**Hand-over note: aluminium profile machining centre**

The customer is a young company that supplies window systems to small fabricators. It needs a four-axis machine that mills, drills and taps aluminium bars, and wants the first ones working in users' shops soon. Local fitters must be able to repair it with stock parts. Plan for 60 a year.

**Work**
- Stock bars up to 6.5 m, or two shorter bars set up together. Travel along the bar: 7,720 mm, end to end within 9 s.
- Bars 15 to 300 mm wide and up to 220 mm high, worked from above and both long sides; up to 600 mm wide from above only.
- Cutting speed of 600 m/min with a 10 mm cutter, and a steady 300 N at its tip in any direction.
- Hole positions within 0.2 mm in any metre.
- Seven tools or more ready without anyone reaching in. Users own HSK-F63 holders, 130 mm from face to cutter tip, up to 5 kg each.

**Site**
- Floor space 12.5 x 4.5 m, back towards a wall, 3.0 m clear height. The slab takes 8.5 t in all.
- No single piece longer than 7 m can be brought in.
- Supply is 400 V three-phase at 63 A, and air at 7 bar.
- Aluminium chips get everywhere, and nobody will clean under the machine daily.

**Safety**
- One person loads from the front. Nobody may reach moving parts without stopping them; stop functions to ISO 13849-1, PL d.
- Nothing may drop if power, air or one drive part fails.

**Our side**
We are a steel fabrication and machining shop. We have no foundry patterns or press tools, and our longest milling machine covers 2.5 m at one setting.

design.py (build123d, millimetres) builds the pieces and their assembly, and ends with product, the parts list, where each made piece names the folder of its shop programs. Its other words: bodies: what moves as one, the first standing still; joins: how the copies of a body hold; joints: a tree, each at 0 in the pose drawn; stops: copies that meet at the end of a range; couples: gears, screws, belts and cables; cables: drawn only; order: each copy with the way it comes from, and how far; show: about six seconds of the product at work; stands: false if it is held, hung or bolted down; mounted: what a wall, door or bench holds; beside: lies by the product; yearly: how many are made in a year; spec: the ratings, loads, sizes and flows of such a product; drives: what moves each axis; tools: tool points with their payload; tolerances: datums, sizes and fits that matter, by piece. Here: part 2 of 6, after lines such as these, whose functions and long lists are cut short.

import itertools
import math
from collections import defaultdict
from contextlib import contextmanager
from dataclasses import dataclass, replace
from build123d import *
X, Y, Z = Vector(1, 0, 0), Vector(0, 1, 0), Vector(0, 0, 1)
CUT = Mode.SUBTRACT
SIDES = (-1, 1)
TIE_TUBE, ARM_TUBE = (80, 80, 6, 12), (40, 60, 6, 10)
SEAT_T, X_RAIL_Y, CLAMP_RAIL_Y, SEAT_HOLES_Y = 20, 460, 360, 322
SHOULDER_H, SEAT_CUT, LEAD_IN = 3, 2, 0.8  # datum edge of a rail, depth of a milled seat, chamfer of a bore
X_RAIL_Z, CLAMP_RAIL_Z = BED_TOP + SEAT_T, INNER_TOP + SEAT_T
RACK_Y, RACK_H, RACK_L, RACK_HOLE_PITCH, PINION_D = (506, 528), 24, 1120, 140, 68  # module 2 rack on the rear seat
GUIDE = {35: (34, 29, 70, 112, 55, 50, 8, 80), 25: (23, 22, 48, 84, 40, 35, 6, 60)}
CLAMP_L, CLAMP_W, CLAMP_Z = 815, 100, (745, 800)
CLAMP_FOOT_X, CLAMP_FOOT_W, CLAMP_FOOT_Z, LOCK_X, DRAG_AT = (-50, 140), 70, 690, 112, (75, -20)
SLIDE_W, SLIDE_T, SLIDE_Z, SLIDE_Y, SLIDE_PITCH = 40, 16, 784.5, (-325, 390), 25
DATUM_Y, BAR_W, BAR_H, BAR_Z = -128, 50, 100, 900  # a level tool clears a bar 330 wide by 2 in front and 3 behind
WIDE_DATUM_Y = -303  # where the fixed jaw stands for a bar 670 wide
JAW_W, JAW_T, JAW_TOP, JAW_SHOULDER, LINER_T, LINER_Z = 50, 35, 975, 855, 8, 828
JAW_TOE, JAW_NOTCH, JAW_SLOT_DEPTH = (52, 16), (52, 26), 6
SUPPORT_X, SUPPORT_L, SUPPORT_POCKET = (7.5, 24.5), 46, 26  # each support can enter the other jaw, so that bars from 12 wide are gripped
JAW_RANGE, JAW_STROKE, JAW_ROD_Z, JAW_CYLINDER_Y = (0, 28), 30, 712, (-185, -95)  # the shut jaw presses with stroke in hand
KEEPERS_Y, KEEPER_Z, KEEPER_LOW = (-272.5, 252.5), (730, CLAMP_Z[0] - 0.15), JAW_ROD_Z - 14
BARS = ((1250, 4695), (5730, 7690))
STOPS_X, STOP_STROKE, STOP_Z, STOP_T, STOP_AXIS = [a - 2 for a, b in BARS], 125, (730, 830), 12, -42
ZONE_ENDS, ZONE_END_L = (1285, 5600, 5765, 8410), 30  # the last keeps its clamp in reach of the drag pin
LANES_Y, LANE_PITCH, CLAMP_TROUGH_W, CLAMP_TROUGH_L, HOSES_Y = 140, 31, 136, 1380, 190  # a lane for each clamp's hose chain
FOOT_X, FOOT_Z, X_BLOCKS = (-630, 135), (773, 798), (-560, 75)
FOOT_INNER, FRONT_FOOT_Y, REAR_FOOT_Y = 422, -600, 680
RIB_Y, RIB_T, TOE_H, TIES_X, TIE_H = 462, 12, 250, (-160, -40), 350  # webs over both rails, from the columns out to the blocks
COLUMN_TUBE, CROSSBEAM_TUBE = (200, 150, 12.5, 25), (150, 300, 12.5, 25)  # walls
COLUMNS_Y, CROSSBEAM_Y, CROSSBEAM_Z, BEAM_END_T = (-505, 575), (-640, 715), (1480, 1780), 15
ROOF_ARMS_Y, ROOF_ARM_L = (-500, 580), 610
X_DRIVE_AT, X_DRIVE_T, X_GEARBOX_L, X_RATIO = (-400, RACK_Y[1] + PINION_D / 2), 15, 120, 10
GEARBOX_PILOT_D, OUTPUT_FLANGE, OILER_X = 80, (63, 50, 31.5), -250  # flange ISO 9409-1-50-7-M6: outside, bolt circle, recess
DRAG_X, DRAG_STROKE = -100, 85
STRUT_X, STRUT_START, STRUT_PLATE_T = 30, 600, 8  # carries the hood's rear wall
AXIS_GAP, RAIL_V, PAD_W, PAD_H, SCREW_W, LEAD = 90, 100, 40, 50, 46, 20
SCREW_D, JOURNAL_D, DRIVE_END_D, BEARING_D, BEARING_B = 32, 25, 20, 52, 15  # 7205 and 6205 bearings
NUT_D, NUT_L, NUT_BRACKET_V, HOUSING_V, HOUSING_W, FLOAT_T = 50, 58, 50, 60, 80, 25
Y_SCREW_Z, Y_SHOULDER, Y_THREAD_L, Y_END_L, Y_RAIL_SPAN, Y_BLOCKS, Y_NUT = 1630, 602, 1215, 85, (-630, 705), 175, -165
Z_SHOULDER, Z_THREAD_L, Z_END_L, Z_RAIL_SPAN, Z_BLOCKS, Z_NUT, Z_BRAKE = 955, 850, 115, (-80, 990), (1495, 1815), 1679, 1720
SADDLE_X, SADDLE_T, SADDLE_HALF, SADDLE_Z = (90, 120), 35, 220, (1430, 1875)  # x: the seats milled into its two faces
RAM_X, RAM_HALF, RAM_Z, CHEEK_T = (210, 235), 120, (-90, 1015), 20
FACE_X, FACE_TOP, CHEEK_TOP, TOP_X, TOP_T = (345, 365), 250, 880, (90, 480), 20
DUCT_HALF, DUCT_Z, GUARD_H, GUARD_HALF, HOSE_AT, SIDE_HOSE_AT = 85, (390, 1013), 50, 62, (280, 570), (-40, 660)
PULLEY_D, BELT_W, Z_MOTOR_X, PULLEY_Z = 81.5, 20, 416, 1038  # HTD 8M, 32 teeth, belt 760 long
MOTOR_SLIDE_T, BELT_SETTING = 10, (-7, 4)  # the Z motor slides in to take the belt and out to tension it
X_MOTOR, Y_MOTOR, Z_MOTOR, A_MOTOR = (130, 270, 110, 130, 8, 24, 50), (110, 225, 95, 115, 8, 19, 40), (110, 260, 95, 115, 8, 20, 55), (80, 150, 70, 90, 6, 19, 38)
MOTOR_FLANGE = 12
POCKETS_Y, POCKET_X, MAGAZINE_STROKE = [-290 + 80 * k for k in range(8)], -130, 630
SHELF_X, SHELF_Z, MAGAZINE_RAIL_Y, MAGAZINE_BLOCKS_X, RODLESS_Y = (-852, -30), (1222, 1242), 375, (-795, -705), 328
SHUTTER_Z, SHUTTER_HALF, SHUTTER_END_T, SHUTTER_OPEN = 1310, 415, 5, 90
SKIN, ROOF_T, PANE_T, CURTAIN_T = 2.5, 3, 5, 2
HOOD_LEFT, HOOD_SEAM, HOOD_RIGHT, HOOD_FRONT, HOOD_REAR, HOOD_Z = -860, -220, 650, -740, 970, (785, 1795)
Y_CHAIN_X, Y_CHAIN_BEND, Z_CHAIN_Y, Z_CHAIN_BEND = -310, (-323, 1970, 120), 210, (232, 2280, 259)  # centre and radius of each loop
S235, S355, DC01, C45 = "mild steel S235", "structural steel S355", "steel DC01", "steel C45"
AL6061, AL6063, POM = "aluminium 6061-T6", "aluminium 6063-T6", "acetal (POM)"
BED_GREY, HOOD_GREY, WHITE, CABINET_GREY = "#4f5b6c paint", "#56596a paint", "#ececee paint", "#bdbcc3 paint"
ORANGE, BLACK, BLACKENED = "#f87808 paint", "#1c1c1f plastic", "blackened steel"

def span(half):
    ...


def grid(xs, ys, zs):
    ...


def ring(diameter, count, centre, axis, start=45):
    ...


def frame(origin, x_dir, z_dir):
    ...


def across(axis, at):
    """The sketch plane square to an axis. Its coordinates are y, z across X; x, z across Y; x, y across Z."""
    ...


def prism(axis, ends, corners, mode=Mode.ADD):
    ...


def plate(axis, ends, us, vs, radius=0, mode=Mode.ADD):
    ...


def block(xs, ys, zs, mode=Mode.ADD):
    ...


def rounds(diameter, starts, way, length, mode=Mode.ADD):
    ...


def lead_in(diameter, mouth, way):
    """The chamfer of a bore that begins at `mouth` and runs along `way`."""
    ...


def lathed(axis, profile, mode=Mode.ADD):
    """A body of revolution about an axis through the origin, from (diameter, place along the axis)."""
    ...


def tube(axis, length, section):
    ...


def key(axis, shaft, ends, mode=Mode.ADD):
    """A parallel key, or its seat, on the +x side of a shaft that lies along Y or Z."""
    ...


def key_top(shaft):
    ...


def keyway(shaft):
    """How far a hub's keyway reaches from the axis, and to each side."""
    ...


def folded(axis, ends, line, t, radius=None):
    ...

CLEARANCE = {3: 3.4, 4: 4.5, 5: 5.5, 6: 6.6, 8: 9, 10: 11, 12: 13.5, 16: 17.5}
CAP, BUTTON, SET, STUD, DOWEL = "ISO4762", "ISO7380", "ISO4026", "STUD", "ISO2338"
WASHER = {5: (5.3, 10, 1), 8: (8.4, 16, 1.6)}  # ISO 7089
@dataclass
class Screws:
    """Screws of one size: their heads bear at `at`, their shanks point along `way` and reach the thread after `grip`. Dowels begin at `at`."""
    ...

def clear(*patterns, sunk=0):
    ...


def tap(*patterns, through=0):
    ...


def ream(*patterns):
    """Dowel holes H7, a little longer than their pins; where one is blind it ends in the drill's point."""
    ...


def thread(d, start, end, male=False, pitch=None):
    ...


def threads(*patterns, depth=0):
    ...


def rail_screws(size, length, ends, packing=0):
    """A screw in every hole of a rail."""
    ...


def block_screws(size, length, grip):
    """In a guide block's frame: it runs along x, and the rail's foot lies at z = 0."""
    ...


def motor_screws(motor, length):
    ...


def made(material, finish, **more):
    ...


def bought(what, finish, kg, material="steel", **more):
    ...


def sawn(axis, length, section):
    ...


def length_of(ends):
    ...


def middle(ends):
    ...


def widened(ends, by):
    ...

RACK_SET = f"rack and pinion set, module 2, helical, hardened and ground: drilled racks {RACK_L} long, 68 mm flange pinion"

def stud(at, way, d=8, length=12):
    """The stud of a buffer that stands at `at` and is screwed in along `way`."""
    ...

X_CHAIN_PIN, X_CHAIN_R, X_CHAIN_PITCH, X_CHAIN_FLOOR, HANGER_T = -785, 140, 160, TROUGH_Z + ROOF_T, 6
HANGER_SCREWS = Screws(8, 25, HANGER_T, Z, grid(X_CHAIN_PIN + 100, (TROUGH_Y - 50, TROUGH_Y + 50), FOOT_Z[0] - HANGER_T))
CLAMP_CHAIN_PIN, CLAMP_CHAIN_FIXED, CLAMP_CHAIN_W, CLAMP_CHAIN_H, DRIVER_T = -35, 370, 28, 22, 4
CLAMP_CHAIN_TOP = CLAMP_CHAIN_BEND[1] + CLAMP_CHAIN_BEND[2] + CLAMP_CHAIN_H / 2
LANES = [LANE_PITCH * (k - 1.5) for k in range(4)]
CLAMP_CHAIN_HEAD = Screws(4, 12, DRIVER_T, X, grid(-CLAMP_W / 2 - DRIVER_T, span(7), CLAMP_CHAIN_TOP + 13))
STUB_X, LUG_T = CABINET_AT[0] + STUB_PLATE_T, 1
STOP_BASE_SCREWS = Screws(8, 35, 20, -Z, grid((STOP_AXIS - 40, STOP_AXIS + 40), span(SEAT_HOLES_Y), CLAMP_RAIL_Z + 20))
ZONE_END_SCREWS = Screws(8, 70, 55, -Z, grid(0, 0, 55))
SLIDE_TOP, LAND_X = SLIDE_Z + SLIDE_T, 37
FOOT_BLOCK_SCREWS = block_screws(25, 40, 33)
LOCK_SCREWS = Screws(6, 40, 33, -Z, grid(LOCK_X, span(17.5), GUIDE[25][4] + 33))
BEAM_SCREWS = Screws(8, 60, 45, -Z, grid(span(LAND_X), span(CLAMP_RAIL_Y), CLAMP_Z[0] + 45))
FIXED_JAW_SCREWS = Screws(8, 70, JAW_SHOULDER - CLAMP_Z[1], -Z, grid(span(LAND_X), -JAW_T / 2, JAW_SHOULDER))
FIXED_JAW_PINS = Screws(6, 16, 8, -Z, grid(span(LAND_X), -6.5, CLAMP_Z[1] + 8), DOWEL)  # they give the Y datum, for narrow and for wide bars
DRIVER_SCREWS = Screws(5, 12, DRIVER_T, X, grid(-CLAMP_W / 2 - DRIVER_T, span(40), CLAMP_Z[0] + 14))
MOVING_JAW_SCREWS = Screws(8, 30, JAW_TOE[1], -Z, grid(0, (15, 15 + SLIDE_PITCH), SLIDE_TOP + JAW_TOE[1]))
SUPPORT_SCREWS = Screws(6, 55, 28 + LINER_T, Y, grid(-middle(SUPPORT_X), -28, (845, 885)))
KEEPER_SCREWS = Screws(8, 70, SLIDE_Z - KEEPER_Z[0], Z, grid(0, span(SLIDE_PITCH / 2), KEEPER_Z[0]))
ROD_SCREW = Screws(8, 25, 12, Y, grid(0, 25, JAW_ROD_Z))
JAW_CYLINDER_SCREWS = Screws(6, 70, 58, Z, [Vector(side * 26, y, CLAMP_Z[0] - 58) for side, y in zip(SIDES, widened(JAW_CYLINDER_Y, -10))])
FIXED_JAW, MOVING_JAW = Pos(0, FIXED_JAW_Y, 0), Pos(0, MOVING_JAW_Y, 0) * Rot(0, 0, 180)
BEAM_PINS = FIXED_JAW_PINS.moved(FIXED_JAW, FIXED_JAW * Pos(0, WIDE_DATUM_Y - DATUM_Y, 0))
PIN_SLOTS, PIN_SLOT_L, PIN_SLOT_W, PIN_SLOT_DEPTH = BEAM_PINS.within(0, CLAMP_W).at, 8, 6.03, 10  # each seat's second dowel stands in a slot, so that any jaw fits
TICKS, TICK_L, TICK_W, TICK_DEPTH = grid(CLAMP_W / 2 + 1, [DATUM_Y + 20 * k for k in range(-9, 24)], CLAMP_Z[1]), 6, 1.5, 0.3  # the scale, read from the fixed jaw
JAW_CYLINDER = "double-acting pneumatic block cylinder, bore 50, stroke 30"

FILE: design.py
@made(AL6061, "dark grey anodised aluminium")
def make_clamp_beam():
    low, top = CLAMP_Z
    with BuildPart() as beam:  # faced on both sides, so that the keepers' play doesn't hang on the raw bar; hard anodised for the slide bar
        block(span(CLAMP_W / 2), span(CLAMP_L / 2), CLAMP_Z)
        block(span(SLIDE_W / 2 + 0.1), span(CLAMP_L / 2), (SLIDE_Z, top), CUT)
        for y in KEEPERS_Y:
            plate(Z, (low, top), span(11), (y - 35, y + 65), 7, CUT)
        clear(BEAM_SCREWS, sunk=10)
        tap(FIXED_JAW_SCREWS.moved(*(FIXED_JAW * Pos(0, y, 0) for y in [WIDE_DATUM_Y - DATUM_Y] + [2 * SLIDE_PITCH * k for k in range(-3, 10)])), JAW_CYLINDER_SCREWS)
        ream(BEAM_PINS.within(-CLAMP_W, 0))
        with BuildSketch(across(Z, top)) as slots:
            with Locations(*((p.X, p.Y) for p in PIN_SLOTS)):
                SlotOverall(PIN_SLOT_L, PIN_SLOT_W)
        extrude(slots.sketch, -PIN_SLOT_DEPTH, mode=CUT)
        tap(DRIVER_SCREWS.moved(*(Pos(0, side * LANES_Y, 0) for side in SIDES)))
        with BuildSketch() as scale_marks:
            with Locations(*((p.X, p.Y) for p in TICKS)):
                SlotCenterToCenter(2 * TICK_L, TICK_W)
        extrude(Plane.XY.offset(top) * scale_marks.sketch, -TICK_DEPTH, mode=CUT)
    return beam.part


@made(S235, BLACKENED)
def make_chain_driver():
    half, low, top = LANES[-1] + CLAMP_CHAIN_W / 2, CLAMP_CHAIN_TOP + 5, CLAMP_Z[0] + 26
    with BuildPart() as driver:  # hangs on the beam's side, over all four lanes, and takes its clamp's chain along
        plate(X, (-CLAMP_W / 2 - DRIVER_T, -CLAMP_W / 2), span(half), (low, top), 4)
        plate(X, (-CLAMP_W / 2 - DRIVER_T, -CLAMP_W / 2), span(half - 20), (low + 25, top - 30), 12, CUT)
        clear(DRIVER_SCREWS, CLAMP_CHAIN_HEAD.moved(*(Pos(0, y, 0) for y in LANES)))
    return driver.part


@made(AL6061, "black anodised aluminium")
def make_clamp_foot():
    base, top = GUIDE[25][4], CLAMP_Z[0] - CLAMP_RAIL_Z
    with BuildPart() as foot:  # in its guide block's frame
        plate(Z, (base, top), CLAMP_FOOT_X, span(CLAMP_FOOT_W / 2), 4)
        clear(FOOT_BLOCK_SCREWS, LOCK_SCREWS, sunk=top)
        tap(BEAM_SCREWS.moved(Pos(0, CLAMP_RAIL_Y, -CLAMP_RAIL_Z)))
        rounds(16.5, (*DRAG_AT, top), -Z, 25, CUT)  # takes the gantry's drag pin
    return foot.part


@bought("spring-applied pneumatic rail brake for size 25, 1,200 N", "black anodised aluminium", 0.45, threads=threads(LOCK_SCREWS))
def make_rail_lock():
    with BuildPart() as lock:
        plate(X, (LOCK_X - 24, LOCK_X + 24), span(GUIDE[25][2] / 2), (7, GUIDE[25][4]), 2)
        block((0, 2 * LOCK_X), span(GUIDE[25][0] / 2), (0, GUIDE[25][1] + 1), CUT)
        tap(LOCK_SCREWS, through=LOCK_SCREWS.threaded)
    return lock.part


@made(C45, "zinc steel")
def make_slide_bar():
    row = MOVING_JAW_SCREWS.moved(*(Pos(0, 2 * SLIDE_PITCH * k, 0) * MOVING_JAW for k in range(-3, 10)))
    with BuildPart() as bar:  # the moving jaw is set in any free pair of its holes, for bars up to 670 wide
        block(span(SLIDE_W / 2), SLIDE_Y, (SLIDE_Z, SLIDE_TOP))
        tap(row, KEEPER_SCREWS.moved(Pos(0, KEEPERS_Y[0], 0)), through=SLIDE_T)
    return bar.part


@made(C45, BLACKENED)
def make_slide_keeper():
    with BuildPart() as keeper:  # holds the slide bar down, and takes the cylinder's rod
        block(span(22), (-25, 37), KEEPER_Z)
        plate(Z, (KEEPER_Z[1], SLIDE_Z), span(10), span(22), 4)
        block(span(22), (25, 37), (KEEPER_LOW, KEEPER_Z[0]))
        clear(KEEPER_SCREWS, ROD_SCREW)
    return keeper.part


def bore_for(rod, piston, at, way, stroke, rod_length):
    """The room of a cylinder whose piston, 12 thick, starts at `at` and moves along `way`, with its rod ahead of it."""
    rounds(piston + 0.1, at, way, 12 + stroke, CUT)
    rounds(rod + 0.1, at, way, rod_length, CUT)


JAW_PISTON_Y = JAW_CYLINDER_Y[1] - 48


@bought(JAW_CYLINDER, "aluminium", 0.6, "aluminium")
def make_jaw_cylinder():
    with BuildPart() as barrel:
        plate(Y, JAW_CYLINDER_Y, span(33), (CLAMP_Z[0] - 66, CLAMP_Z[0]), 3)
        bore_for(16, 50, (0, JAW_PISTON_Y + JAW_RANGE[1], JAW_ROD_Z), -Y, JAW_STROKE, 90)
        clear(JAW_CYLINDER_SCREWS, sunk=10)
    return barrel.part


@bought(JAW_CYLINDER, "chrome", 0.2, threads=threads(ROD_SCREW.moved(Pos(0, KEEPERS_Y[0], 0))))
def make_jaw_piston():
    with BuildPart() as piston:
        rounds(50, (0, JAW_PISTON_Y, JAW_ROD_Z), -Y, 12)
        rounds(16, (0, JAW_PISTON_Y, JAW_ROD_Z), -Y, JAW_PISTON_Y - KEEPERS_Y[0] - 37)
        tap(ROD_SCREW.moved(Pos(0, KEEPERS_Y[0], 0)))
    return piston.part


POCKET_EDGE, POCKET_Z = SUPPORT_X[0] - 1, widened((LINER_Z, BAR_Z), 5)


def jaw_face():
    """What both posts have in their back: a slot for top clamps, and the screws of liner and support."""
    plate(Y, (-JAW_T, JAW_SLOT_DEPTH - JAW_T), span(5.5), (905, JAW_TOP + 10), 4.5, CUT)
    clear(SUPPORT_SCREWS, sunk=JAW_T - 28)


@made(C45, BLACKENED)
def make_fixed_jaw():
    (notch, height), foot = JAW_NOTCH, CLAMP_Z[1]
    half = [(notch / 2, foot + height), (notch / 2, foot), (CLAMP_W / 2, foot), (CLAMP_W / 2, JAW_SHOULDER), (JAW_W / 2, JAW_SHOULDER), (JAW_W / 2, JAW_TOP)]
    with BuildPart() as jaw:  # the other jaw's toe passes under it
        prism(Y, (-JAW_T, 0), half + [(-x, z) for x, z in half[::-1]])
        prism(Y, (-SUPPORT_POCKET, 0), [(POCKET_EDGE, foot), (notch / 2, foot), (notch / 2, POCKET_Z[1]), (POCKET_EDGE, POCKET_Z[1], 5.5)], CUT)
        jaw_face()
        clear(FIXED_JAW_SCREWS)
        ream(FIXED_JAW_PINS)
    return jaw.part


@made(C45, BLACKENED)
def make_moving_jaw():
    toe, toe_top = JAW_TOE[0], SLIDE_TOP + JAW_TOE[1]
    with BuildPart() as jaw:  # its toe lies under the work
        prism(X, span(JAW_W / 2), [(toe, SLIDE_TOP), (toe, toe_top), (0, toe_top), (0, JAW_TOP), (-JAW_T, JAW_TOP), (-JAW_T, SLIDE_TOP)])
        prism(X, (POCKET_EDGE, JAW_W / 2), [(0, POCKET_Z[0]), (0, POCKET_Z[1]), (-SUPPORT_POCKET, POCKET_Z[1], 4.5), (-SUPPORT_POCKET, POCKET_Z[0], 4.5)], CUT)
        jaw_face()
        clear(MOVING_JAW_SCREWS)
    return jaw.part


@made(POM, "#e6e2da plastic")
def make_jaw_liner():
    half, notch = JAW_W / 2, BAR_Z + 1
    with BuildPart() as liner:  # notched for the other jaw's support
        prism(Y, (0, LINER_T), [(u, v, 2) for u, v in ((-half, LINER_Z), (POCKET_EDGE - 1, LINER_Z), (POCKET_EDGE - 1, notch), (half, notch), (half, JAW_TOP), (-half, JAW_TOP))])
        clear(SUPPORT_SCREWS)
    return liner.part


@made(POM, "#f0eee8 plastic")
def make_bar_support():
    with BuildPart() as support:  # the two supports of a clamp pass each other, with room for a hexagon key between them
        plate(X, (-SUPPORT_X[1], -SUPPORT_X[0]), (LINER_T, LINER_T + SUPPORT_L), (LINER_Z, BAR_Z), 2)
        tap(SUPPORT_SCREWS)
    return support.part


@made(C45, BLACKENED)
def make_zone_end():
    with BuildPart() as end:  # ends the clamps' way
        plate(Z, (0, ZONE_END_SCREWS.grip), span(ZONE_END_L / 2), span(10), 2)
        clear(ZONE_END_SCREWS)
    return end.part


STOP_CYLINDER = "double-acting pneumatic guided cylinder, bore 32, stroke 125, with pilot check valves and a switch for down"
STOP_BASE_Z = (CLAMP_RAIL_Z, CLAMP_RAIL_Z + STOP_BASE_SCREWS.grip)
STOP_CYLINDER_SCREWS = Screws(8, 25, 10, -Z, grid((STOP_AXIS - 18, STOP_AXIS + 18), span(85), STOP_BASE_Z[1] + 10))
STOP_PLATE_SCREWS = Screws(8, 25, STOP_T, -X, grid(0, span(25), STOP_Z[0] + 25))
STOP_PISTON_Z = 510


@made(S235, BLACKENED)
def make_stop_base():
    with BuildPart() as base:
        plate(Z, STOP_BASE_Z, (STOP_AXIS - 60, STOP_AXIS + 60), span(SEAT_HOLES_Y + 13), 4)
        plate(Z, STOP_BASE_Z, (STOP_AXIS - 28, STOP_AXIS + 28), span(68), 4, CUT)
        clear(STOP_BASE_SCREWS)
        tap(STOP_CYLINDER_SCREWS, through=length_of(STOP_BASE_Z))
    return base.part


@bought(STOP_CYLINDER, "aluminium", 2.6, "aluminium")
def make_stop_cylinder():
    with BuildPart() as barrel:
        plate(Z, (STOP_PISTON_Z - 15, STOP_BASE_Z[1]), (STOP_AXIS - 26, STOP_AXIS + 26), span(66), 4)
        plate(Z, (STOP_BASE_Z[1], STOP_BASE_Z[1] + 10), (STOP_AXIS - 29, STOP_AXIS + 29), span(96), 4)
        bore_for(16, 32, (STOP_AXIS, 0, STOP_PISTON_Z), Z, STOP_STROKE, 200)
        rounds(20.1, grid(STOP_AXIS, span(48), STOP_PISTON_Z - 15), Z, 200, CUT)
        clear(STOP_CYLINDER_SCREWS)
    return barrel.part


@bought(STOP_CYLINDER, "chrome", 1.9, threads=threads(STOP_PLATE_SCREWS))
def make_stop_yoke():
    with BuildPart() as yoke:
        rounds(32, (STOP_AXIS, 0, STOP_PISTON_Z), Z, 12)
        rounds(16, (STOP_AXIS, 0, STOP_PISTON_Z), Z, 235)
        rounds(20, grid(STOP_AXIS, span(48), STOP_PISTON_Z - 10), Z, 245)
        block((2 * STOP_AXIS + STOP_T, -STOP_T), span(66), (STOP_Z[0] + 10, STOP_Z[0] + 40))
        tap(STOP_PLATE_SCREWS)
    return yoke.part


@made(S235, "zinc steel")
def make_stop_plate():
    with BuildPart() as stop:
        plate(X, (-STOP_T, 0), span(340), STOP_Z, 4)
        clear(STOP_PLATE_SCREWS)
    return stop.part


def window_profile(length):
    with BuildPart() as bar:
        prism(X, (0, length), [(0, 0), (BAR_W, 0), (BAR_W, BAR_H), (BAR_W - 3, BAR_H), (BAR_W - 3, BAR_H - 8), (31, BAR_H - 8), (31, BAR_H), (28, BAR_H), (28, BAR_H - 8),
                               (22, BAR_H - 8), (22, BAR_H), (19, BAR_H), (19, BAR_H - 8), (3, BAR_H - 8), (3, BAR_H), (0, BAR_H)])
        block((0, length), (2.5, BAR_W - 2.5), (2.5, BAR_H - 10.5), CUT)
    return bar.part


@bought("aluminium window profile 50 x 100, the work", ORANGE, 7, "aluminium", prop=True)
def make_long_bar():
    return window_profile(length_of(BARS[0]))


@bought("aluminium window profile 50 x 100, the second piece of work", ORANGE, 4, "aluminium", prop=True)
def make_short_bar():
    length = length_of(BARS[1])
    with BuildPart() as bar:  # already machined: notched at one end, pointed at the other, and slotted
        add(window_profile(length))
        prism(Y, (0, BAR_W), [(0, 0), (45, 0), (0, 40)], CUT)
        for z in (0, BAR_H):
            prism(Y, (0, BAR_W), [(length - BAR_H / 2, z), (length, z), (length, BAR_H / 2 + math.copysign(2, z - 1))], CUT)
        for xs in ((815, 850), (915, 965)):
            plate(Y, (0, 3), xs, (35, 47), 5, CUT)
    return bar.part


# ================================================================ servomotors (bought); shaft along +z from the flange

def servo_case(motor):
    square, length, pilot, circle, d, shaft, _ = motor
    corner = circle / 2 / math.sqrt(2) - d - 1
    with BuildPart() as case:
        plate(Z, (35 - length, 0), span(square / 2), span(square / 2), 4)
        plate(Z, (-length, 35 - length), span(square / 2 - 3), span(square / 2 - 3), 4)  # brake and encoder
        for sx, sy in itertools.product(SIDES, SIDES):
            block((sx * corner, sx * square), (sy * corner, sy * square), (-length, -MOTOR_FLANGE), CUT)
        lathed(Z, [(0, 0), (pilot - 0.04, 0), (pilot - 0.04, 2.5), (pilot - 1, 3), (0, 3)])
        rounds(22, grid(square / 2 - 4, span(14), 20 - length), X, 26)  # power and feedback sockets
        lathed(Z, [(0, 25 - length), (shaft + 0.1, 25 - length), (shaft + 0.1, 49.9 - length), (square / 2 + 1, 49.9 - length), (square / 2 + 1, -24.9), (shaft + 0.1, -24.9), (shaft + 0.1, 4), (0, 4)], CUT)
        clear(motor_screws(motor, 0))
    return case.part


def servo_rotor(motor):
    square, length, *_, shaft, shaft_length = motor
    with BuildPart() as rotor:
        lathed(Z, [(0, 26 - length), (shaft, 26 - length), (shaft, 50 - length), (square / 2, 50 - length), (square / 2, -25), (shaft, -25), (shaft, shaft_length - 1), (shaft - 2, shaft_length), (0, shaft_length)])
        key(Z, shaft, (6, shaft_length - 2))  # it comes with its key
    return rotor.part


X_SERVO = "servomotor 400 V 3 kW, 9.5 N m, 3,000 rpm, with brake and absolute encoder"
Y_SERVO = "servomotor 400 V 1.5 kW, 4.8 N m, 3,000 rpm, with spring-applied brake of 9 N m and absolute encoder"
Z_SERVO = "servomotor 400 V 2 kW, 6.4 N m, 3,000 rpm, with spring-applied brake of 13 N m and absolute encoder"
A_SERVO = "servomotor 400 V 0.75 kW, 2.4 N m, 3,000 rpm, with brake and absolute encoder"


@bought(X_SERVO, BLACK, 9.5, "aluminium")
def make_X_motor():
    return servo_case(X_MOTOR)


@bought(X_SERVO, "steel", 3.5)
def make_X_rotor():
    return servo_rotor(X_MOTOR)


@bought(Y_SERVO, BLACK, 5.3, "aluminium")
def make_Y_motor():
    return servo_case(Y_MOTOR)


@bought(Y_SERVO, "steel", 1.6)
def make_Y_rotor():
    return servo_rotor(Y_MOTOR)


@bought(Z_SERVO, BLACK, 6.2, "aluminium")
def make_Z_motor():
    return servo_case(Z_MOTOR)


@bought(Z_SERVO, "steel", 2.3)
def make_Z_rotor():
    return servo_rotor(Z_MOTOR)


@bought(A_SERVO, BLACK, 2.3, "aluminium")
def make_A_motor():
    return servo_case(A_MOTOR)


@bought(A_SERVO, "steel", 0.8)
def make_A_rotor():
    return servo_rotor(A_MOTOR)


# ================================================================ X drive, about the pinion's axis on top of its plate

X_DRIVE = Pos(*X_DRIVE_AT, FOOT_Z[1] + X_DRIVE_T)
X_MOTOR_AT = Pos(0, 0, X_GEARBOX_L) * frame((0, 0, 0), Y, -Z)
PINION_Z = X_RAIL_Z + 1 - FOOT_Z[1] - X_DRIVE_T
DRIVE_PLATE_SCREWS = Screws(10, 35, X_DRIVE_T, -Z, grid(span(78), span(50), 0))
GEARBOX_SCREWS = Screws(8, 30, X_DRIVE_T, Z, ring(100, 4, (0, 0, -X_DRIVE_T), Z))
X_MOTOR_SCREWS = motor_screws(X_MOTOR, 25).moved(X_MOTOR_AT)
OUTPUT_Z = PINION_Z + RACK_H + 6
PINION_PIN, PINION_SCREWS = (Screws(6, 16, 8, Z, ring(OUTPUT_FLANGE[1], 8, (0, 0, OUTPUT_Z - 8), Z)[:1], DOWEL),
                             Screws(6, 40, OUTPUT_Z - PINION_Z, Z, ring(OUTPUT_FLANGE[1], 8, (0, 0, PINION_Z), Z)[1:]))  # class 12.9: they hold 420 N m by friction
OILER_STUD = Screws(20, length_of(FOOT_Z), 0, -Z, grid(OILER_X, RACK_Y[1] + 8.1, FOOT_Z[1]))
X_HUB_SCREW = Screws(6, 6, 0, -Y, grid(0, key_top(X_MOTOR[5]) + 6, 85), SET)
PINION_BOX = (widened((X_DRIVE_AT[0], X_DRIVE_AT[0]), 120), (RACK_Y[0] + 8, X_DRIVE_AT[1] + 50), (X_RAIL_Z - 12, FOOT_Z[0]))  # it passes the rack at 5 or 6
PINION_GUARD_SCREWS = Screws(6, 12, SKIN, Z, grid(widened(PINION_BOX[0], -25), 640, FOOT_Z[0] - SKIN))
GEARBOX = "low-backlash planetary gearbox 10:1, size 115, 280 N m peak, output flange ISO 9409-1-50-7-M6 on taper roller bearings for 9 kN"


@made(S235, BLACKENED)
def make_drive_plate():
    with BuildPart() as mount:  # its slots let the pinion be set into mesh
        plate(Z, (-X_DRIVE_T, 0), span(95), span(75), 6)
        rounds(GEARBOX_PILOT_D, (0, 0, 0), -Z, X_DRIVE_T, CUT)
        lead_in(GEARBOX_PILOT_D, (0, 0, 0), -Z)
        clear(GEARBOX_SCREWS)
        for p in DRIVE_PLATE_SCREWS.at:
            plate(Z, (-X_DRIVE_T, 0), (p.X - 5.5, p.X + 5.5), (p.Y - 8.5, p.Y + 8.5), 5, CUT)
    return mount.part


@bought(GEARBOX, "aluminium", 5.2, threads=threads(GEARBOX_SCREWS, X_MOTOR_SCREWS))
def make_gearbox():
    top, nose, pilot, bore = X_GEARBOX_L, OUTPUT_Z + 4, GEARBOX_PILOT_D - 0.04, OUTPUT_FLANGE[0] + 0.1
    with BuildPart() as case:  # its nose carries the output bearings down through the foot, close to the mesh
        lathed(Z, [(0, nose), (pilot - 2, nose), (pilot, nose + 1), (pilot, 0), (115, 0), (115, top - 22), (0, top - 22)])
        plate(Z, (top - 22, top), span(65), span(65), 6)
        lathed(Z, [(0, nose), (bore, nose), (bore, 24.9), (70.1, 24.9), (70.1, 50.1), (44.1, 50.1), (44.1, 59.9), (52.1, 59.9), (52.1, 70.1), (44.1, 70.1), (44.1, top - 4), (110, top - 4), (110, top), (0, top)], CUT)
        rounds(11, X_HUB_SCREW.down(5), Y, 60, CUT)  # reaches the hub's screw
        tap(GEARBOX_SCREWS, X_MOTOR_SCREWS)
    return case.part


@bought(GEARBOX, "steel", 2.4, threads=threads(PINION_SCREWS))
def make_gearbox_output():
    outer, _, recess = OUTPUT_FLANGE
    with BuildPart() as shaft:
        lathed(Z, [(0, OUTPUT_Z + 5), (recess, OUTPUT_Z + 5), (recess, OUTPUT_Z), (outer, OUTPUT_Z), (outer, 25), (70, 25), (70, 50), (0, 50)])
        tap(PINION_SCREWS)
        ream(PINION_PIN)
    return shaft.part


@bought(GEARBOX, "steel", 0.4, threads=threads(X_HUB_SCREW, depth=6))
def make_gearbox_input():
    with BuildPart() as hub:  # sun shaft with the hub for the motor
        lathed(Z, [(0, 50.5), (44, 50.5), (44, 60), (52, 60), (52, 70), (44, 70), (44, X_GEARBOX_L - 8), (X_MOTOR[5], X_GEARBOX_L - 8), (X_MOTOR[5], 68), (0, 68)])
        block(*keyway(X_MOTOR[5])[::-1], (71, X_GEARBOX_L), CUT)
        rounds(X_HUB_SCREW.d, X_HUB_SCREW.down(15), Y, 25, CUT)
    return hub.part


@bought(RACK_SET, BLACKENED, 0.75)
def make_pinion():
    outer, _, recess = OUTPUT_FLANGE
    with BuildPart() as pinion:  # drawn to its pitch circle
        lathed(Z, [(0, PINION_Z), (PINION_D - 0.2, PINION_Z), (PINION_D - 0.2, PINION_Z + RACK_H), (outer, PINION_Z + RACK_H), (outer, OUTPUT_Z),
                   (recess - 0.02, OUTPUT_Z), (recess - 0.02, OUTPUT_Z + 3), (recess - 2, OUTPUT_Z + 4), (0, OUTPUT_Z + 4)])
        clear(PINION_SCREWS)
        ream(PINION_PIN)
    return pinion.part


@bought("rack oiler M20: felt wick under a 100 cm3 cartridge that lasts a year", "#efece4 plastic", 0.2, "PA6", threads=[thread(20, (0, 0, 0), (0, 0, -OILER_STUD.length), male=True)])
def make_rack_oiler():
    wick = X_RAIL_Z + 2 - FOOT_Z[1]
    with BuildPart() as oiler:
        lathed(Z, [(0, wick), (16, wick), (16, -OILER_STUD.length), (20, -OILER_STUD.length), (20, 0), (30, 0), (44, 12), (44, 85), (38, 90), (0, 90)])
    return oiler.part


@made(DC01, HOOD_GREY)
def make_pinion_guard():
    xs, (_, back), (floor, top) = PINION_BOX
    with BuildPart() as guard:  # hangs under the rear foot, in the gantry's frame
        folded(X, xs, [(back + 42, top - SKIN / 2), (back, top - SKIN / 2), (back, floor), (RACK_Y[1] + 6, floor)], SKIN)
        clear(PINION_GUARD_SCREWS)
    return guard.part


@made(DC01, HOOD_GREY)
def make_pinion_cheek():
    _, (front, back), (floor, top) = PINION_BOX
    back, floor, top, beside, above = back - SKIN / 2, floor + SKIN / 2, top - 1, RACK_Y[1] + 6, X_RAIL_Z + RACK_H + 5
    with BuildPart() as cheek:  # shuts an end of the guard
        prism(X, span(SKIN / 2), [(front, top), (back, top), (back, floor, SKIN), (beside, floor), (beside, above), (front, above)])
    return cheek.part


@made(S235, HOOD_GREY)
def make_pinion_skirt():
    xs, (front, _), (_, top) = PINION_BOX
    with BuildPart() as skirt:  # shuts the guard's front above the rack
        block(xs, (front - 11, front - 1), (top - 25, top))
    return skirt.part


# ================================================================ ball screw axes: x is w, y is u, z is v; origin at the screw's shoulder

BASE_W, TABLE_W, SEAT_W = -SCREW_W, AXIS_GAP - SCREW_W, -SCREW_W - SEAT_CUT
PAIR_L, CAP_T, CAP_D, CAP_CIRCLE, CAP_GAP = 2 * BEARING_B, 8, 80, 66, 0.7  # the pair may be 0.5 under width
FIXED_U, FLOAT_U, SADDLE_SEAT = (-30, PAIR_L - CAP_GAP), (5 - FLOAT_T, 5), (SADDLE_T - length_of(SADDLE_X)) / 2
KEY_L = 18
FIXED_SCREWS = Screws(8, 45, 32, -X, grid(SEAT_W + 32, (-17, 16), span(48)))
FLOAT_SCREWS = Screws(8, 45, 32, -X, grid(SEAT_W + 32, middle(FLOAT_U), span(48)))
CAP_SCREWS = Screws(6, 20, CAP_T, -Y, ring(CAP_CIRCLE, 4, (0, PAIR_L + CAP_T, 0), Y))
NUT_SCREWS = Screws(8, 25, 12, -Y, grid(span(16), NUT_L / 2 + 12, span(28)))
BRACKET_SCREWS = Screws(8, 45, SADDLE_T - SADDLE_SEAT, -X, grid(TABLE_W + SADDLE_T - SADDLE_SEAT, span(14), span(40)))
FLOAT_STUD = stud((0, FLOAT_U[1], 33), -Y)
COVER_SCREWS = Screws(5, 10, 2, -X, grid(BASE_W + HOUSING_W + 2, 0, span(32)), BUTTON)
BALL_SCREW_Y, BALL_SCREW_Z = (f"ground ball screw 32 x 20, {length} of thread, with preloaded flange nut, wipers and oil reservoir" for length in (Y_THREAD_L, Z_THREAD_L))
LOCK_THREAD = [thread(JOURNAL_D, (0, 46, 0), (0, PAIR_L - 2, 0), male=True, pitch=1.5)]  # it runs on under the inner ring
ANGULAR_PAIR = "angular-contact bearing pair 7205 B, back to back, sealed"


def screw_shaft(length, end):
    tracks = [(d, u + off) for u in range(10 - length, -5, LEAD // 2) for d, off in ((SCREW_D, -2.5), (SCREW_D - 4, 0), (SCREW_D, 2.5))]
    with BuildPart() as shaft:  # its two starts are drawn as rings
        lathed(Y, [(0, -length - 17), (JOURNAL_D - 2, -length - 17), (JOURNAL_D, -length - 16), (JOURNAL_D, -length), (SCREW_D, -length), *tracks, (SCREW_D, 0),
                   (JOURNAL_D, 0), (JOURNAL_D, 46), (DRIVE_END_D, 46), (DRIVE_END_D, end - 1), (DRIVE_END_D - 2, end), (0, end)])
        key(Y, DRIVE_END_D, (end - 2 - KEY_L, end - 2), CUT)
    return shaft.part


@bought("parallel key DIN 6885 A 6 x 6 x 18", "steel", 0.005)
def make_shaft_key():
    with BuildPart() as piece:  # its origin is at the screw's end
        key(Y, DRIVE_END_D, (-2 - KEY_L, -2))
    return piece.part


def ball_nut():
    with BuildPart() as nut:
        lathed(Y, [(SCREW_D + 0.1, -NUT_L / 2), (NUT_D - 2, -NUT_L / 2), (NUT_D - 0.04, 1 - NUT_L / 2), (NUT_D - 0.04, NUT_L / 2), (80, NUT_L / 2), (80, NUT_L / 2 + 12), (SCREW_D + 0.1, NUT_L / 2 + 12)])
        for side in SIDES:
            block((side * 31, side * 45), span(NUT_L), span(45), CUT)
        clear(NUT_SCREWS)
    return nut.part


@bought(BALL_SCREW_Y, "chrome", 7.3, threads=LOCK_THREAD)
def make_Y_screw():
    return screw_shaft(Y_THREAD_L, Y_END_L)


@bought(BALL_SCREW_Y, "steel", 0.8)
def make_Y_nut():
    return ball_nut()


@bought(BALL_SCREW_Z, "chrome", 5.3, threads=LOCK_THREAD)
def make_Z_screw():
    return screw_shaft(Z_THREAD_L, Z_END_L)


@bought(BALL_SCREW_Z, "steel", 0.8)
def make_Z_nut():
    return ball_nut()


@made(AL6061, "aluminium")
def make_nut_bracket():
    with BuildPart() as bracket:
        prism(Y, span(NUT_L / 2), [(-33, -NUT_BRACKET_V, 8), (TABLE_W, -NUT_BRACKET_V), (TABLE_W, NUT_BRACKET_V), (-33, NUT_BRACKET_V, 8)])
        rounds(NUT_D, (0, -NUT_L / 2, 0), Y, NUT_L, CUT)
        lead_in(NUT_D, (0, NUT_L / 2, 0), -Y)
        tap(NUT_SCREWS, BRACKET_SCREWS)
    return bracket.part


def housing(us, screws):
    top = BASE_W + HOUSING_W
    prism(Y, us, [(SEAT_W, -HOUSING_V), (top, -HOUSING_V, 3), (top, HOUSING_V, 3), (SEAT_W, HOUSING_V)])
    clear(screws, sunk=HOUSING_W)


def housing_seats(shoulder, length):
    """The two milled pockets along a screw; their walls take its thrust."""
    return [widened((at + us[0], at + us[1]), 0.02) for at, us in ((shoulder, FIXED_U), (shoulder - length, FLOAT_U))]


@made(S355, BLACKENED)
def make_fixed_housing():
    with BuildPart() as seat_block:
        housing(FIXED_U, FIXED_SCREWS)  # short of the rings, so that the cap clamps them
        rounds(BEARING_D, (0, 0, 0), Y, PAIR_L, CUT)
        rounds(44, (0, 0, 0), -Y, -FIXED_U[0], CUT)
        lead_in(BEARING_D, (0, FIXED_U[1], 0), -Y)
        tap(CAP_SCREWS, COVER_SCREWS)
    return seat_block.part

@made(S355, BLACKENED)
def make_floating_housing():
    with BuildPart() as seat_block:  # origin at the far shoulder; the outer ring may slide
        housing(FLOAT_U, FLOAT_SCREWS)
        rounds(BEARING_D, (0, FLOAT_U[1], 0), -Y, FLOAT_U[1] + BEARING_B + 0.5, CUT)
        rounds(44, (0, FLOAT_U[1], 0), -Y, FLOAT_T, CUT)
        lead_in(BEARING_D, (0, FLOAT_U[1], 0), -Y)
        tap(FLOAT_STUD)
    return seat_block.part


@made(C45, BLACKENED)
def make_bearing_cap():
    with BuildPart() as cap:  # holds the outer rings of the pair
        lathed(Z, [(44, 0), (CAP_D, 0), (CAP_D, CAP_T - 1), (CAP_D - 2, CAP_T), (44, CAP_T)])
        clear(replace(CAP_SCREWS, way=-Z, at=ring(CAP_CIRCLE, 4, (0, 0, CAP_T), Z)))
    return cap.part


def race(diameter):
    """Where two rings meet; the balls are drawn as part of the inner one."""
    return [(diameter, 0), (diameter, 3), (diameter + 6, 6), (diameter + 6, PAIR_L - 6), (diameter, PAIR_L - 3), (diameter, PAIR_L)]


@bought(ANGULAR_PAIR, "steel", 0.1)
def make_pair_inner_ring():
    with BuildPart() as inner:
        lathed(Y, [(JOURNAL_D, PAIR_L), (JOURNAL_D, 0), *race(38.5)])
    return inner.part


@bought(ANGULAR_PAIR, "steel", 0.17)
def make_pair_outer_ring():
    with BuildPart() as outer:
        lathed(Y, [(BEARING_D, PAIR_L), (BEARING_D, 0), *race(38.6)])
    return outer.part


@bought("BEARING 6205", "steel", 0.04)
def make_bearing_inner_ring():
    with BuildPart() as inner:
        lathed(Z, [(JOURNAL_D, 0), (33.6, 0), (33.6, BEARING_B), (JOURNAL_D, BEARING_B)])
    return inner.part


@bought("BEARING 6205", "steel", 0.09)
def make_bearing_outer_ring():
    with BuildPart() as outer:
        lathed(Z, [(33.8, 0), (BEARING_D, 0), (BEARING_D, BEARING_B), (33.8, BEARING_B)])
    return outer.part


@bought("precision lock nut M25 x 1.5", BLACKENED, 0.06, threads=[thread(JOURNAL_D, (0, PAIR_L + 12, 0), (0, PAIR_L, 0), pitch=1.5)])
def make_lock_nut():
    with BuildPart() as nut:
        lathed(Y, [(JOURNAL_D, PAIR_L), (33, PAIR_L), (38, PAIR_L + 2), (38, PAIR_L + 12), (JOURNAL_D, PAIR_L + 12)])
        with Locations(*ring(38, 4, (0, PAIR_L + 8, 0), Y, 0)):
            Box(4, 8, 4, mode=CUT)
    return nut.part


COUPLING_U = Y_END_L - 22
COUPLING_SCREWS = Screws(6, 12, 0, -X, [Vector(key_top(DRIVE_END_D) + 12, COUPLING_U + 9, 0), Vector(key_top(Y_MOTOR[5]) + 12, COUPLING_U + 41, 0)], SET)


@bought("bellows coupling 20 to 19 with keyways, 30 N m", "aluminium", 0.25, "aluminium", threads=threads(COUPLING_SCREWS, depth=12))
def make_coupling():
    u = COUPLING_U
    with BuildPart() as coupling:
        lathed(Y, [(DRIVE_END_D, u), (50, u), (50, u + 17), *((38 + 8 * (k % 2), u + 17 + 2 * k) for k in range(9)), (50, u + 33), (50, u + 50), (Y_MOTOR[5], u + 50), (Y_MOTOR[5], u + 24), (DRIVE_END_D, u + 24)])
        for shaft, us in ((DRIVE_END_D, (u, u + 24)), (Y_MOTOR[5], (u + 24, u + 50))):
            block(keyway(shaft)[0], us, keyway(shaft)[1], CUT)
        rounds(6, [Vector(0, p.Y, 0) for p in COUPLING_SCREWS.at], X, 30, CUT)
    return coupling.part


@made(DC01, WHITE)
def make_coupling_cover():
    w, v = BASE_W + HOUSING_W + 1, HOUSING_V + 1.5
    with BuildPart() as cover:  # from the Y screw's housing to the beam's end
        folded(Y, (-8, CROSSBEAM_Y[1] - Y_SHOULDER - 1), [(BASE_W + 1, -v), (w, -v), (w, v), (BASE_W + 1, v)], 2)
        plate(X, (w - 1, w + 1), (PAIR_L - 2, PAIR_L + CAP_T + 1), span(26), 2, CUT)  # the bearing cap stands through it
        clear(COVER_SCREWS)
    return cover.part


PULLEY_SCREW = Screws(6, 25, 0, -X, grid(key_top(DRIVE_END_D) + 25, 0, 15), SET)


@bought("toothed pulley HTD 8M, 32 teeth, bore 20 with keyway", "steel", 0.9, threads=threads(PULLEY_SCREW, depth=25))
def make_pulley():
    with BuildPart() as pulley:  # drawn to its pitch circle
        lathed(Z, [(DRIVE_END_D, 0), (PULLEY_D + 7, 0), (PULLEY_D + 7, 4), (PULLEY_D, 4), (PULLEY_D, 26), (PULLEY_D + 7, 26), (PULLEY_D + 7, 30), (DRIVE_END_D, 30)])
        block(*keyway(DRIVE_END_D), (0, 30), CUT)
        rounds(6, (0, 0, 15), X, 50, CUT)
    return pulley.part


Z_SCREW_X = RAM_X[0] - SCREW_W


@bought("toothed belt HTD 760-8M-20", "black rubber", 0.09, "rubber")
def make_belt():
    with BuildPart() as belt:
        with BuildSketch(Plane.XY.offset(5)):
            with Locations(((Z_MOTOR_X - Z_SCREW_X) / 2, 0)):
                SlotCenterToCenter(Z_MOTOR_X - Z_SCREW_X, PULLEY_D + 5)
                SlotCenterToCenter(Z_MOTOR_X - Z_SCREW_X, PULLEY_D, mode=CUT)
        extrude(amount=BELT_W)
    return belt.part


# ================================================================ gantry weldment

Y_AXIS = Pos(SCREW_W, Y_SHOULDER, Y_SCREW_Z)
Y_FLOAT, Y_NUT_AT = Y_AXIS * Pos(0, -Y_THREAD_L, 0), Pos(SCREW_W, Y_NUT, Y_SCREW_Z)
Y_MOTOR_AT = frame((SCREW_W, CROSSBEAM_Y[1] + BEAM_END_T, Y_SCREW_Z), -X, -Y)
Y_RAIL_SCREWS = rail_screws(25, 30, Y_RAIL_SPAN)
Y_BUFFERS = [stud((middle(SADDLE_X), y, CROSSBEAM_Z[1] - 25), Y * side) for y, side in zip(CROSSBEAM_Y, SIDES)]
FOOT_SCREWS = block_screws(35, 35, length_of(FOOT_Z) - SEAT_CUT + WASHER[8][2])
COLUMN_X = -COLUMN_TUBE[0] / 2
COLUMN_AT = [Pos(COLUMN_X, y, FOOT_Z[1]) for y in COLUMNS_Y]
FRONT_FACE, REAR_FACE, REAR_BACK = COLUMNS_Y[0] + COLUMN_TUBE[1] / 2, COLUMNS_Y[1] - COLUMN_TUBE[1] / 2, COLUMNS_Y[1] + COLUMN_TUBE[1] / 2
CROSSBEAM_AT = Pos(-CROSSBEAM_TUBE[0] / 2, CROSSBEAM_Y[0], middle(CROSSBEAM_Z))
TOOLING_HOLES = grid(CROSSBEAM_TUBE[0] / 2, widened((0, length_of(CROSSBEAM_Y)), -250), 0)  # in the crossbeam's frame; it is bolted down by them for milling
HOOD_STAYS = [Pos(-500, HOOD_FRONT + SKIN, FOOT_Z[1]), Pos(100, HOOD_FRONT + 2 * SKIN, FOOT_Z[1])]
STAY_T = 5
STAY_FOOT_SCREWS = Screws(6, 20, STAY_T, -Z, grid(span(17), 152, STAY_T))
DRAG_Y = -CLAMP_RAIL_Y + DRAG_AT[1]
DRAG_SCREWS = Screws(6, 70, 61, -Y, grid((DRAG_X - 22, DRAG_X + 22), FRONT_FACE + 61, 910))
ACTUATOR_SCREWS = Screws(6, 70, 61, Y, grid((POCKET_X - 32, POCKET_X + 32), REAR_FACE - 61, (SHUTTER_Z - 32, SHUTTER_Z + 32)))
BOX_AT = frame((COLUMN_X, REAR_BACK, 1080), -X, Y)
GANTRY_EARTH = Screws(6, 12, LUG_T, -Z, grid(-540, 655, FOOT_Z[1] + LUG_T))
STRUT_END, STRUT_Z = HOOD_REAR - 2 * SKIN - STRUT_PLATE_T, FOOT_Z[1] + ARM_TUBE[1] / 2
STRUT_SCREWS = Screws(6, 10, SKIN, -Y, grid((STRUT_X - 34, STRUT_X + 34), HOOD_REAR - SKIN, STRUT_Z), BUTTON)
BOX_SCREWS = Screws(5, 12, 4, -Z, grid(span(70), span(128), 4))
ROOF_Z = CROSSBEAM_Z[1]
DARK_ROOF_SCREWS = Screws(6, 12, ROOF_T, -Z, grid((-110, -40), (-590, -500, 580, 670), ROOF_Z + ROOF_T), BUTTON)
ARM_SCREWS = Screws(6, 10, ROOF_T, -Z, grid((150, 360, 570), 0, ARM_TUBE[1] / 2 + ROOF_T), BUTTON)
ROOF_ARM_AT = [frame((-CROSSBEAM_TUBE[0], y, ROOF_Z - ARM_TUBE[1] / 2), -X, Z) for y in ROOF_ARMS_Y]


def x_blocks(side):
    return [Pos(x, side * X_RAIL_Y, X_RAIL_Z) for x in X_BLOCKS]


BLOCK_EDGE = X_RAIL_Y + GUIDE[35][2] / 2


def block_seat(*ys):
    """Milled under a foot after welding."""
    block(widened(FOOT_X, 1), ys, (FOOT_Z[0], FOOT_Z[0] + SEAT_CUT), CUT)


@made(S355, HOOD_GREY)
def make_front_foot():
    with BuildPart() as foot:
        plate(Z, FOOT_Z, FOOT_X, (FRONT_FOOT_Y, -FOOT_INNER), 10)
        block_seat(-FOOT_INNER, -BLOCK_EDGE - 1)
        clear(FOOT_SCREWS.moved(*x_blocks(-1)))
        tap(STAY_FOOT_SCREWS.moved(*HOOD_STAYS), through=length_of(FOOT_Z))
    return foot.part


@made(S355, HOOD_GREY)
def make_rear_foot():
    (left, right), tab = FOOT_X, (X_CHAIN_PIN + 45, X_CHAIN_PIN + 135)
    with BuildPart() as foot:  # with a tab for the X chain and a notch for its cables
        prism(Z, FOOT_Z, [(left, FOOT_INNER, 10), (right, FOOT_INNER, 10), (right, REAR_FOOT_Y - 80, 10), (60, REAR_FOOT_Y, 10), (tab[1] + 60, REAR_FOOT_Y, 10), (tab[1] + 60, 630, 15),
                          (tab[1], 630, 15), (tab[1], 800, 10), (tab[0], 800, 10), (tab[0], 530, 10), (left, 530, 15)])
        block_seat(FOOT_INNER, BLOCK_EDGE)  # its edge squares the gantry to the rear rail
        rounds(125, (*X_DRIVE_AT, FOOT_Z[0]), Z, length_of(FOOT_Z), CUT)
        clear(FOOT_SCREWS.moved(*x_blocks(1)))
        tap(DRIVE_PLATE_SCREWS.moved(X_DRIVE), HANGER_SCREWS, PINION_GUARD_SCREWS, GANTRY_EARTH, OILER_STUD, through=length_of(FOOT_Z))
    return foot.part


def column(place, *patterns):
    with BuildPart() as upright:
        tube(Z, CROSSBEAM_Z[0] - FOOT_Z[1], COLUMN_TUBE)
        tap(*(screws.moved(place.inverse()) for screws in patterns), through=COLUMN_TUBE[2])
    return upright.part


@made(S355, WHITE)
def make_front_column():
    return column(COLUMN_AT[0], DRAG_SCREWS, Screws(12, 0, 0, -Y, grid(POCKET_X, FRONT_FACE, SHUTTER_Z)))


@made(S355, WHITE)
def make_rear_column():
    return column(COLUMN_AT[1], ACTUATOR_SCREWS, BOX_SCREWS.moved(BOX_AT))


RIB_X = widened(FOOT_X, -10)
HEEL = [(-245, SHELF_Z[0]), (-245, SHELF_Z[0] - 35, 10), (-550, SHELF_Z[0] - 35, 10), (-550, SHELF_Z[0]), (-780, SHELF_Z[0]), (-780, SHELF_Z[0] - 30), (RIB_X[0], FOOT_Z[1] + 60), (RIB_X[0], FOOT_Z[1])]
TOE = [(RIB_X[1], FOOT_Z[1]), (RIB_X[1], FOOT_Z[1] + 25), (25, FOOT_Z[1] + TOE_H)]


def web(corners):
    with BuildPart() as rib:
        prism(Y, span(RIB_T / 2), corners)
    return rib.part


@made(S355, WHITE)
def make_gusset():
    return web([*HEEL, (-COLUMN_TUBE[0], FOOT_Z[1]), (-COLUMN_TUBE[0], SHELF_Z[0])])  # it also carries the shelf; hoses pass its notch


@made(S355, WHITE)
def make_toe_gusset():
    return web([*TOE, (0, FOOT_Z[1] + TOE_H), (0, FOOT_Z[1])])


@made(S355, WHITE)
def make_rear_rib():
    return web([*HEEL, *TOE, (0, FOOT_Z[1] + TIE_H + 10), (-130, SHELF_Z[0])])  # runs past the rear column from block to block


@made(S355, WHITE)
def make_rib_tie():
    with BuildPart() as tie:  # between that rib and the column
        block(span(RIB_T / 2), (RIB_Y + RIB_T / 2, REAR_FACE), (FOOT_Z[1], FOOT_Z[1] + TIE_H))
    return tie.part


@made(S355, WHITE)
def make_crossbeam():
    face, local = CROSSBEAM_TUBE[0] / 2, CROSSBEAM_AT.inverse()
    with BuildPart() as beam:  # the housings' seats, the rail pads and the motor's pilot are milled after welding
        tube(Y, length_of(CROSSBEAM_Y), CROSSBEAM_TUBE)
        for ys in housing_seats(Y_SHOULDER - CROSSBEAM_Y[0], Y_THREAD_L):
            plate(X, (face - SEAT_CUT, face), ys, span(HOUSING_V + 10), 8.5, CUT)
        rounds(CLEARANCE[8], TOOLING_HOLES, -X, CROSSBEAM_TUBE[0], CUT)
        tap(FIXED_SCREWS.moved(local * Y_AXIS), FLOAT_SCREWS.moved(local * Y_FLOAT), DARK_ROOF_SCREWS.moved(local), through=CROSSBEAM_TUBE[2])
    return beam.part


def rail_bar(ends, height):
    """A bar under a size 25 rail, in that rail's frame, with a shoulder as its datum edge."""
    block(ends, span(PAD_W / 2), (-height, 0))
    block(ends, (GUIDE[25][0] / 2, PAD_W / 2), (0, SHOULDER_H))


@made(S355, WHITE)
def make_rail_pad():
    with BuildPart() as pad:
        rail_bar(Y_RAIL_SPAN, PAD_H)
        tap(Y_RAIL_SCREWS)
    return pad.part


def beam_end(ys, buffer):
    plate(Y, ys, (-CROSSBEAM_TUBE[0], SADDLE_X[1] + 5), CROSSBEAM_Z, 12)
    tap(buffer, through=BEAM_END_T)


@made(S355, WHITE)
def make_front_beam_end():
    with BuildPart() as end:
        beam_end((CROSSBEAM_Y[0] - BEAM_END_T, CROSSBEAM_Y[0]), Y_BUFFERS[0])
        rounds(60, (-CROSSBEAM_TUBE[0] / 2, CROSSBEAM_Y[0], Y_SCREW_Z), -Y, BEAM_END_T, CUT)  # vent
    return end.part


@made(S355, WHITE)
def make_rear_beam_end():
    with BuildPart() as end:  # carries the Y motor
        beam_end((CROSSBEAM_Y[1], CROSSBEAM_Y[1] + BEAM_END_T), Y_BUFFERS[1])
        rounds(Y_MOTOR[2], (SCREW_W, CROSSBEAM_Y[1], Y_SCREW_Z), Y, BEAM_END_T, CUT)
        lead_in(Y_MOTOR[2], Y_MOTOR_AT.position, -Y)
        tap(motor_screws(Y_MOTOR, 25).moved(Y_MOTOR_AT), through=BEAM_END_T)
    return end.part


@made(S355, WHITE)
def make_roof_arm():
    with BuildPart() as arm:
        tube(X, ROOF_ARM_L, ARM_TUBE)
        tap(ARM_SCREWS, through=ARM_TUBE[2])
    return arm.part


@made(S355, WHITE)
def make_hood_strut():
    return sawn(Y, STRUT_END - STRUT_START, ARM_TUBE)


@made(S355, WHITE)
def make_strut_plate():
    with BuildPart() as end:
        plate(Y, (STRUT_END, STRUT_END + STRUT_PLATE_T), (STRUT_X - 46, STRUT_X + 46), (STRUT_Z - 35, STRUT_Z + 35), 6)
        tap(STRUT_SCREWS, through=STRUT_PLATE_T)
    return end.part


DRAG_CYLINDER = "double-acting pneumatic block cylinder, bore 25, stroke 85, with return spring of 10 to 40 N, hardened pin and switches for pin up and pin down"


@bought(DRAG_CYLINDER, "aluminium", 1.1, "aluminium")
def make_drag_cylinder():
    with BuildPart() as barrel:  # its pin couples the gantry to one clamp at a time
        plate(Z, (830, 1020), (DRAG_X - 30, DRAG_X + 30), (FRONT_FACE, FRONT_FACE + 70), 3)
        bore_for(16, 25, (DRAG_X, DRAG_Y, 1005), -Z, DRAG_STROKE, 180)
        rounds(22, (DRAG_X, DRAG_Y, 993 - DRAG_STROKE), -Z, 30, CUT)  # room for the return spring when it is pressed together
        clear(DRAG_SCREWS, sunk=10)
    return barrel.part


@bought(DRAG_CYLINDER, "chrome", 0.3)
def make_drag_pin():
    with BuildPart() as pin:
        lathed(Z, [(0, 812), (11, 812), (16, 820), (16, 993), (25, 993), (25, 1005), (0, 1005)])
    return pin.part


# ================================================================ saddle and ram

Z_AXIS = frame((Z_SCREW_X, 0, Z_SHOULDER), -X, Y)
Z_FLOAT, Z_NUT_AT = Z_AXIS * Pos(0, -Z_THREAD_L, 0), frame((Z_SCREW_X, 0, Z_NUT), -X, Y)
Z_RAIL_SCREWS = rail_screws(25, 80, Z_RAIL_SPAN, PAD_H + SEAT_CUT)
Z_RAILS_AT = [frame((RAM_X[0] - PAD_H, side * RAIL_V, 0), Z, -X) for side in SIDES]
Z_BLOCKS_AT = [frame((RAM_X[0] - PAD_H, side * RAIL_V, z), Z, -X) for side in SIDES for z in Z_BLOCKS]
Y_RAILS_AT = [frame((PAD_H, 0, Y_SCREW_Z + side * RAIL_V), Y, X) for side in SIDES]
Y_BLOCKS_AT = [rail * Pos(side * Y_BLOCKS, 0, 0) for rail in Y_RAILS_AT for side in SIDES]
Z_BRAKES_AT = [frame((RAM_X[0] - PAD_H, side * RAIL_V, Z_BRAKE - LOCK_X), Z, -X) for side in SIDES]
SADDLE_FACES = widened(SADDLE_X, SADDLE_SEAT)
SADDLE_SCREWS = block_screws(25, 40, SADDLE_T - SADDLE_SEAT)
Z_BRAKE_SCREWS = replace(SADDLE_SCREWS, at=[Vector(p.X, p.Y, SADDLE_SCREWS.at[0].Z) for p in LOCK_SCREWS.at])
CHAIN_ARM_Y, CHAIN_ARM_T = -67.5, 5
CHAIN_ARM_SCREWS = Screws(6, 20, CHAIN_ARM_T, X, grid(SADDLE_FACES[0] - CHAIN_ARM_T, -35, (1813, 1854)))
Y_CHAIN_UNDER = Y_CHAIN_BEND[1] + Y_CHAIN_BEND[2] - 20
Y_CHAIN_HEAD = Screws(5, 10, 5, -Z, grid((Y_CHAIN_X - 46, Y_CHAIN_X + 46), -100, Y_CHAIN_UNDER + 5))
Y_CHAIN_FOOT = Screws(5, 10, 5, -Z, grid((Y_CHAIN_X - 46, Y_CHAIN_X + 35), 135, ROOF_Z + ROOF_T + 5))
CHEEK_SCREWS = [Screws(8, 40, CHEEK_T, Y * -side, grid(middle(RAM_X), side * (RAM_HALF + CHEEK_T), (-20, 160, 400, 640, 820))) for side in SIDES]
# Ram plate, cheeks and face plate are screwed up square on the bench, drilled and reamed together for their dowels, and marked as a set
CHEEK_PINS = [Screws(8, 35, CHEEK_T, Y * -side, grid(middle(RAM_X), side * (RAM_HALF + CHEEK_T), (40, 760)), DOWEL) for side in SIDES]
FACE_PINS = Screws(8, 35, length_of(FACE_X), -X, grid(FACE_X[1], span(RAM_HALF + CHEEK_T / 2), 155), DOWEL)
FACE_SCREWS = Screws(8, 40, length_of(FACE_X), -X, grid(FACE_X[1], span(RAM_HALF + CHEEK_T / 2), (-65, 90, 220)))
TOP_Z = (RAM_Z[1], RAM_Z[1] + TOP_T)
TOP_SCREWS = Screws(8, 30, 11, -Z, grid(middle(RAM_X), (-90, -40, 40, 90), TOP_Z[0] + 11))
TOP_STUD = stud((middle(SADDLE_X), 0, TOP_Z[0]), Z)
DUCT_AT = [Pos(0, 0, middle(DUCT_Z)) * Rot(turn, 0, 0) for turn in (0, 180)]
DUCT_SCREWS = Screws(5, 12, 2, -X, grid(RAM_X[1] + 2, 103, (-240, 0, 240)), BUTTON)
GUARD_TOP = TOP_Z[1] + GUARD_H
GUARD_SCREWS = Screws(5, 12, SKIN, -Z, grid((130, Z_MOTOR_X), span(GUARD_HALF + 16), TOP_Z[1] + SKIN), BUTTON)
EYE_STUD = stud((TOP_X[0] + 15, RAM_HALF - 16, TOP_Z[1]), -Z, 10, 17)
# The Z chain's legs are 350 long on the saddle and 405 on the ram; its bend moves half as far as the ram, so 150 and 280 are left at the buffers
Z_CHAIN_W, Z_CHAIN_ENDS, Z_CHAIN_PITCH = 120, (1930, 600), 67  # its end pins, on the saddle and above the A axis
Z_CHAIN_LEGS = (Z_CHAIN_BEND[0] - Z_CHAIN_BEND[2], Z_CHAIN_BEND[0] + Z_CHAIN_BEND[2] + 54)
Z_CHAIN_YS = widened((Z_CHAIN_Y, Z_CHAIN_Y), Z_CHAIN_W / 2)
Z_CHAIN_FOOT, Z_CHAIN_HEAD = (Screws(6, 12, 6, X, grid(x + 21, widened(Z_CHAIN_YS, -14), z - 25)) for x, z in zip(Z_CHAIN_LEGS, Z_CHAIN_ENDS))
CHAIN_FOOT_SCREWS = Screws(6, 20, CHAIN_ARM_T, X, grid(SADDLE_FACES[0] - CHAIN_ARM_T, (165, 195), (1810, 1843)))
CHAIN_HEAD_SCREWS = replace(CHEEK_SCREWS[1], length=45, grip=CHEEK_T + CHAIN_ARM_T, at=CHEEK_SCREWS[1].down(-CHAIN_ARM_T)[3:])  # the rear cheek's upper two
MOTOR_SLIDE_Z, GUARD_X = (TOP_Z[0] - MOTOR_SLIDE_T, TOP_Z[0]), (TOP_X[0] + 15, TOP_X[1] - 5)
MOTOR_SLIDE_SCREWS = Screws(8, 25, MOTOR_SLIDE_T, Z, grid((Z_MOTOR_X - 35, Z_MOTOR_X + 35), span(68), MOTOR_SLIDE_Z[0]))
JACK_X, JACK_Z = (Z_MOTOR_X - 86, Z_MOTOR_X - 70), (TOP_Z[0] - 12, TOP_Z[0])
JACK_BLOCK_SCREWS = Screws(6, 25, length_of(JACK_Z), Z, grid(middle(JACK_X), span(18), JACK_Z[0]))
JACK_SCREW = Screws(6, 40, 10, X, grid(JACK_X[0] - 10, 0, middle(JACK_Z)))  # its tip bears on the motor slide
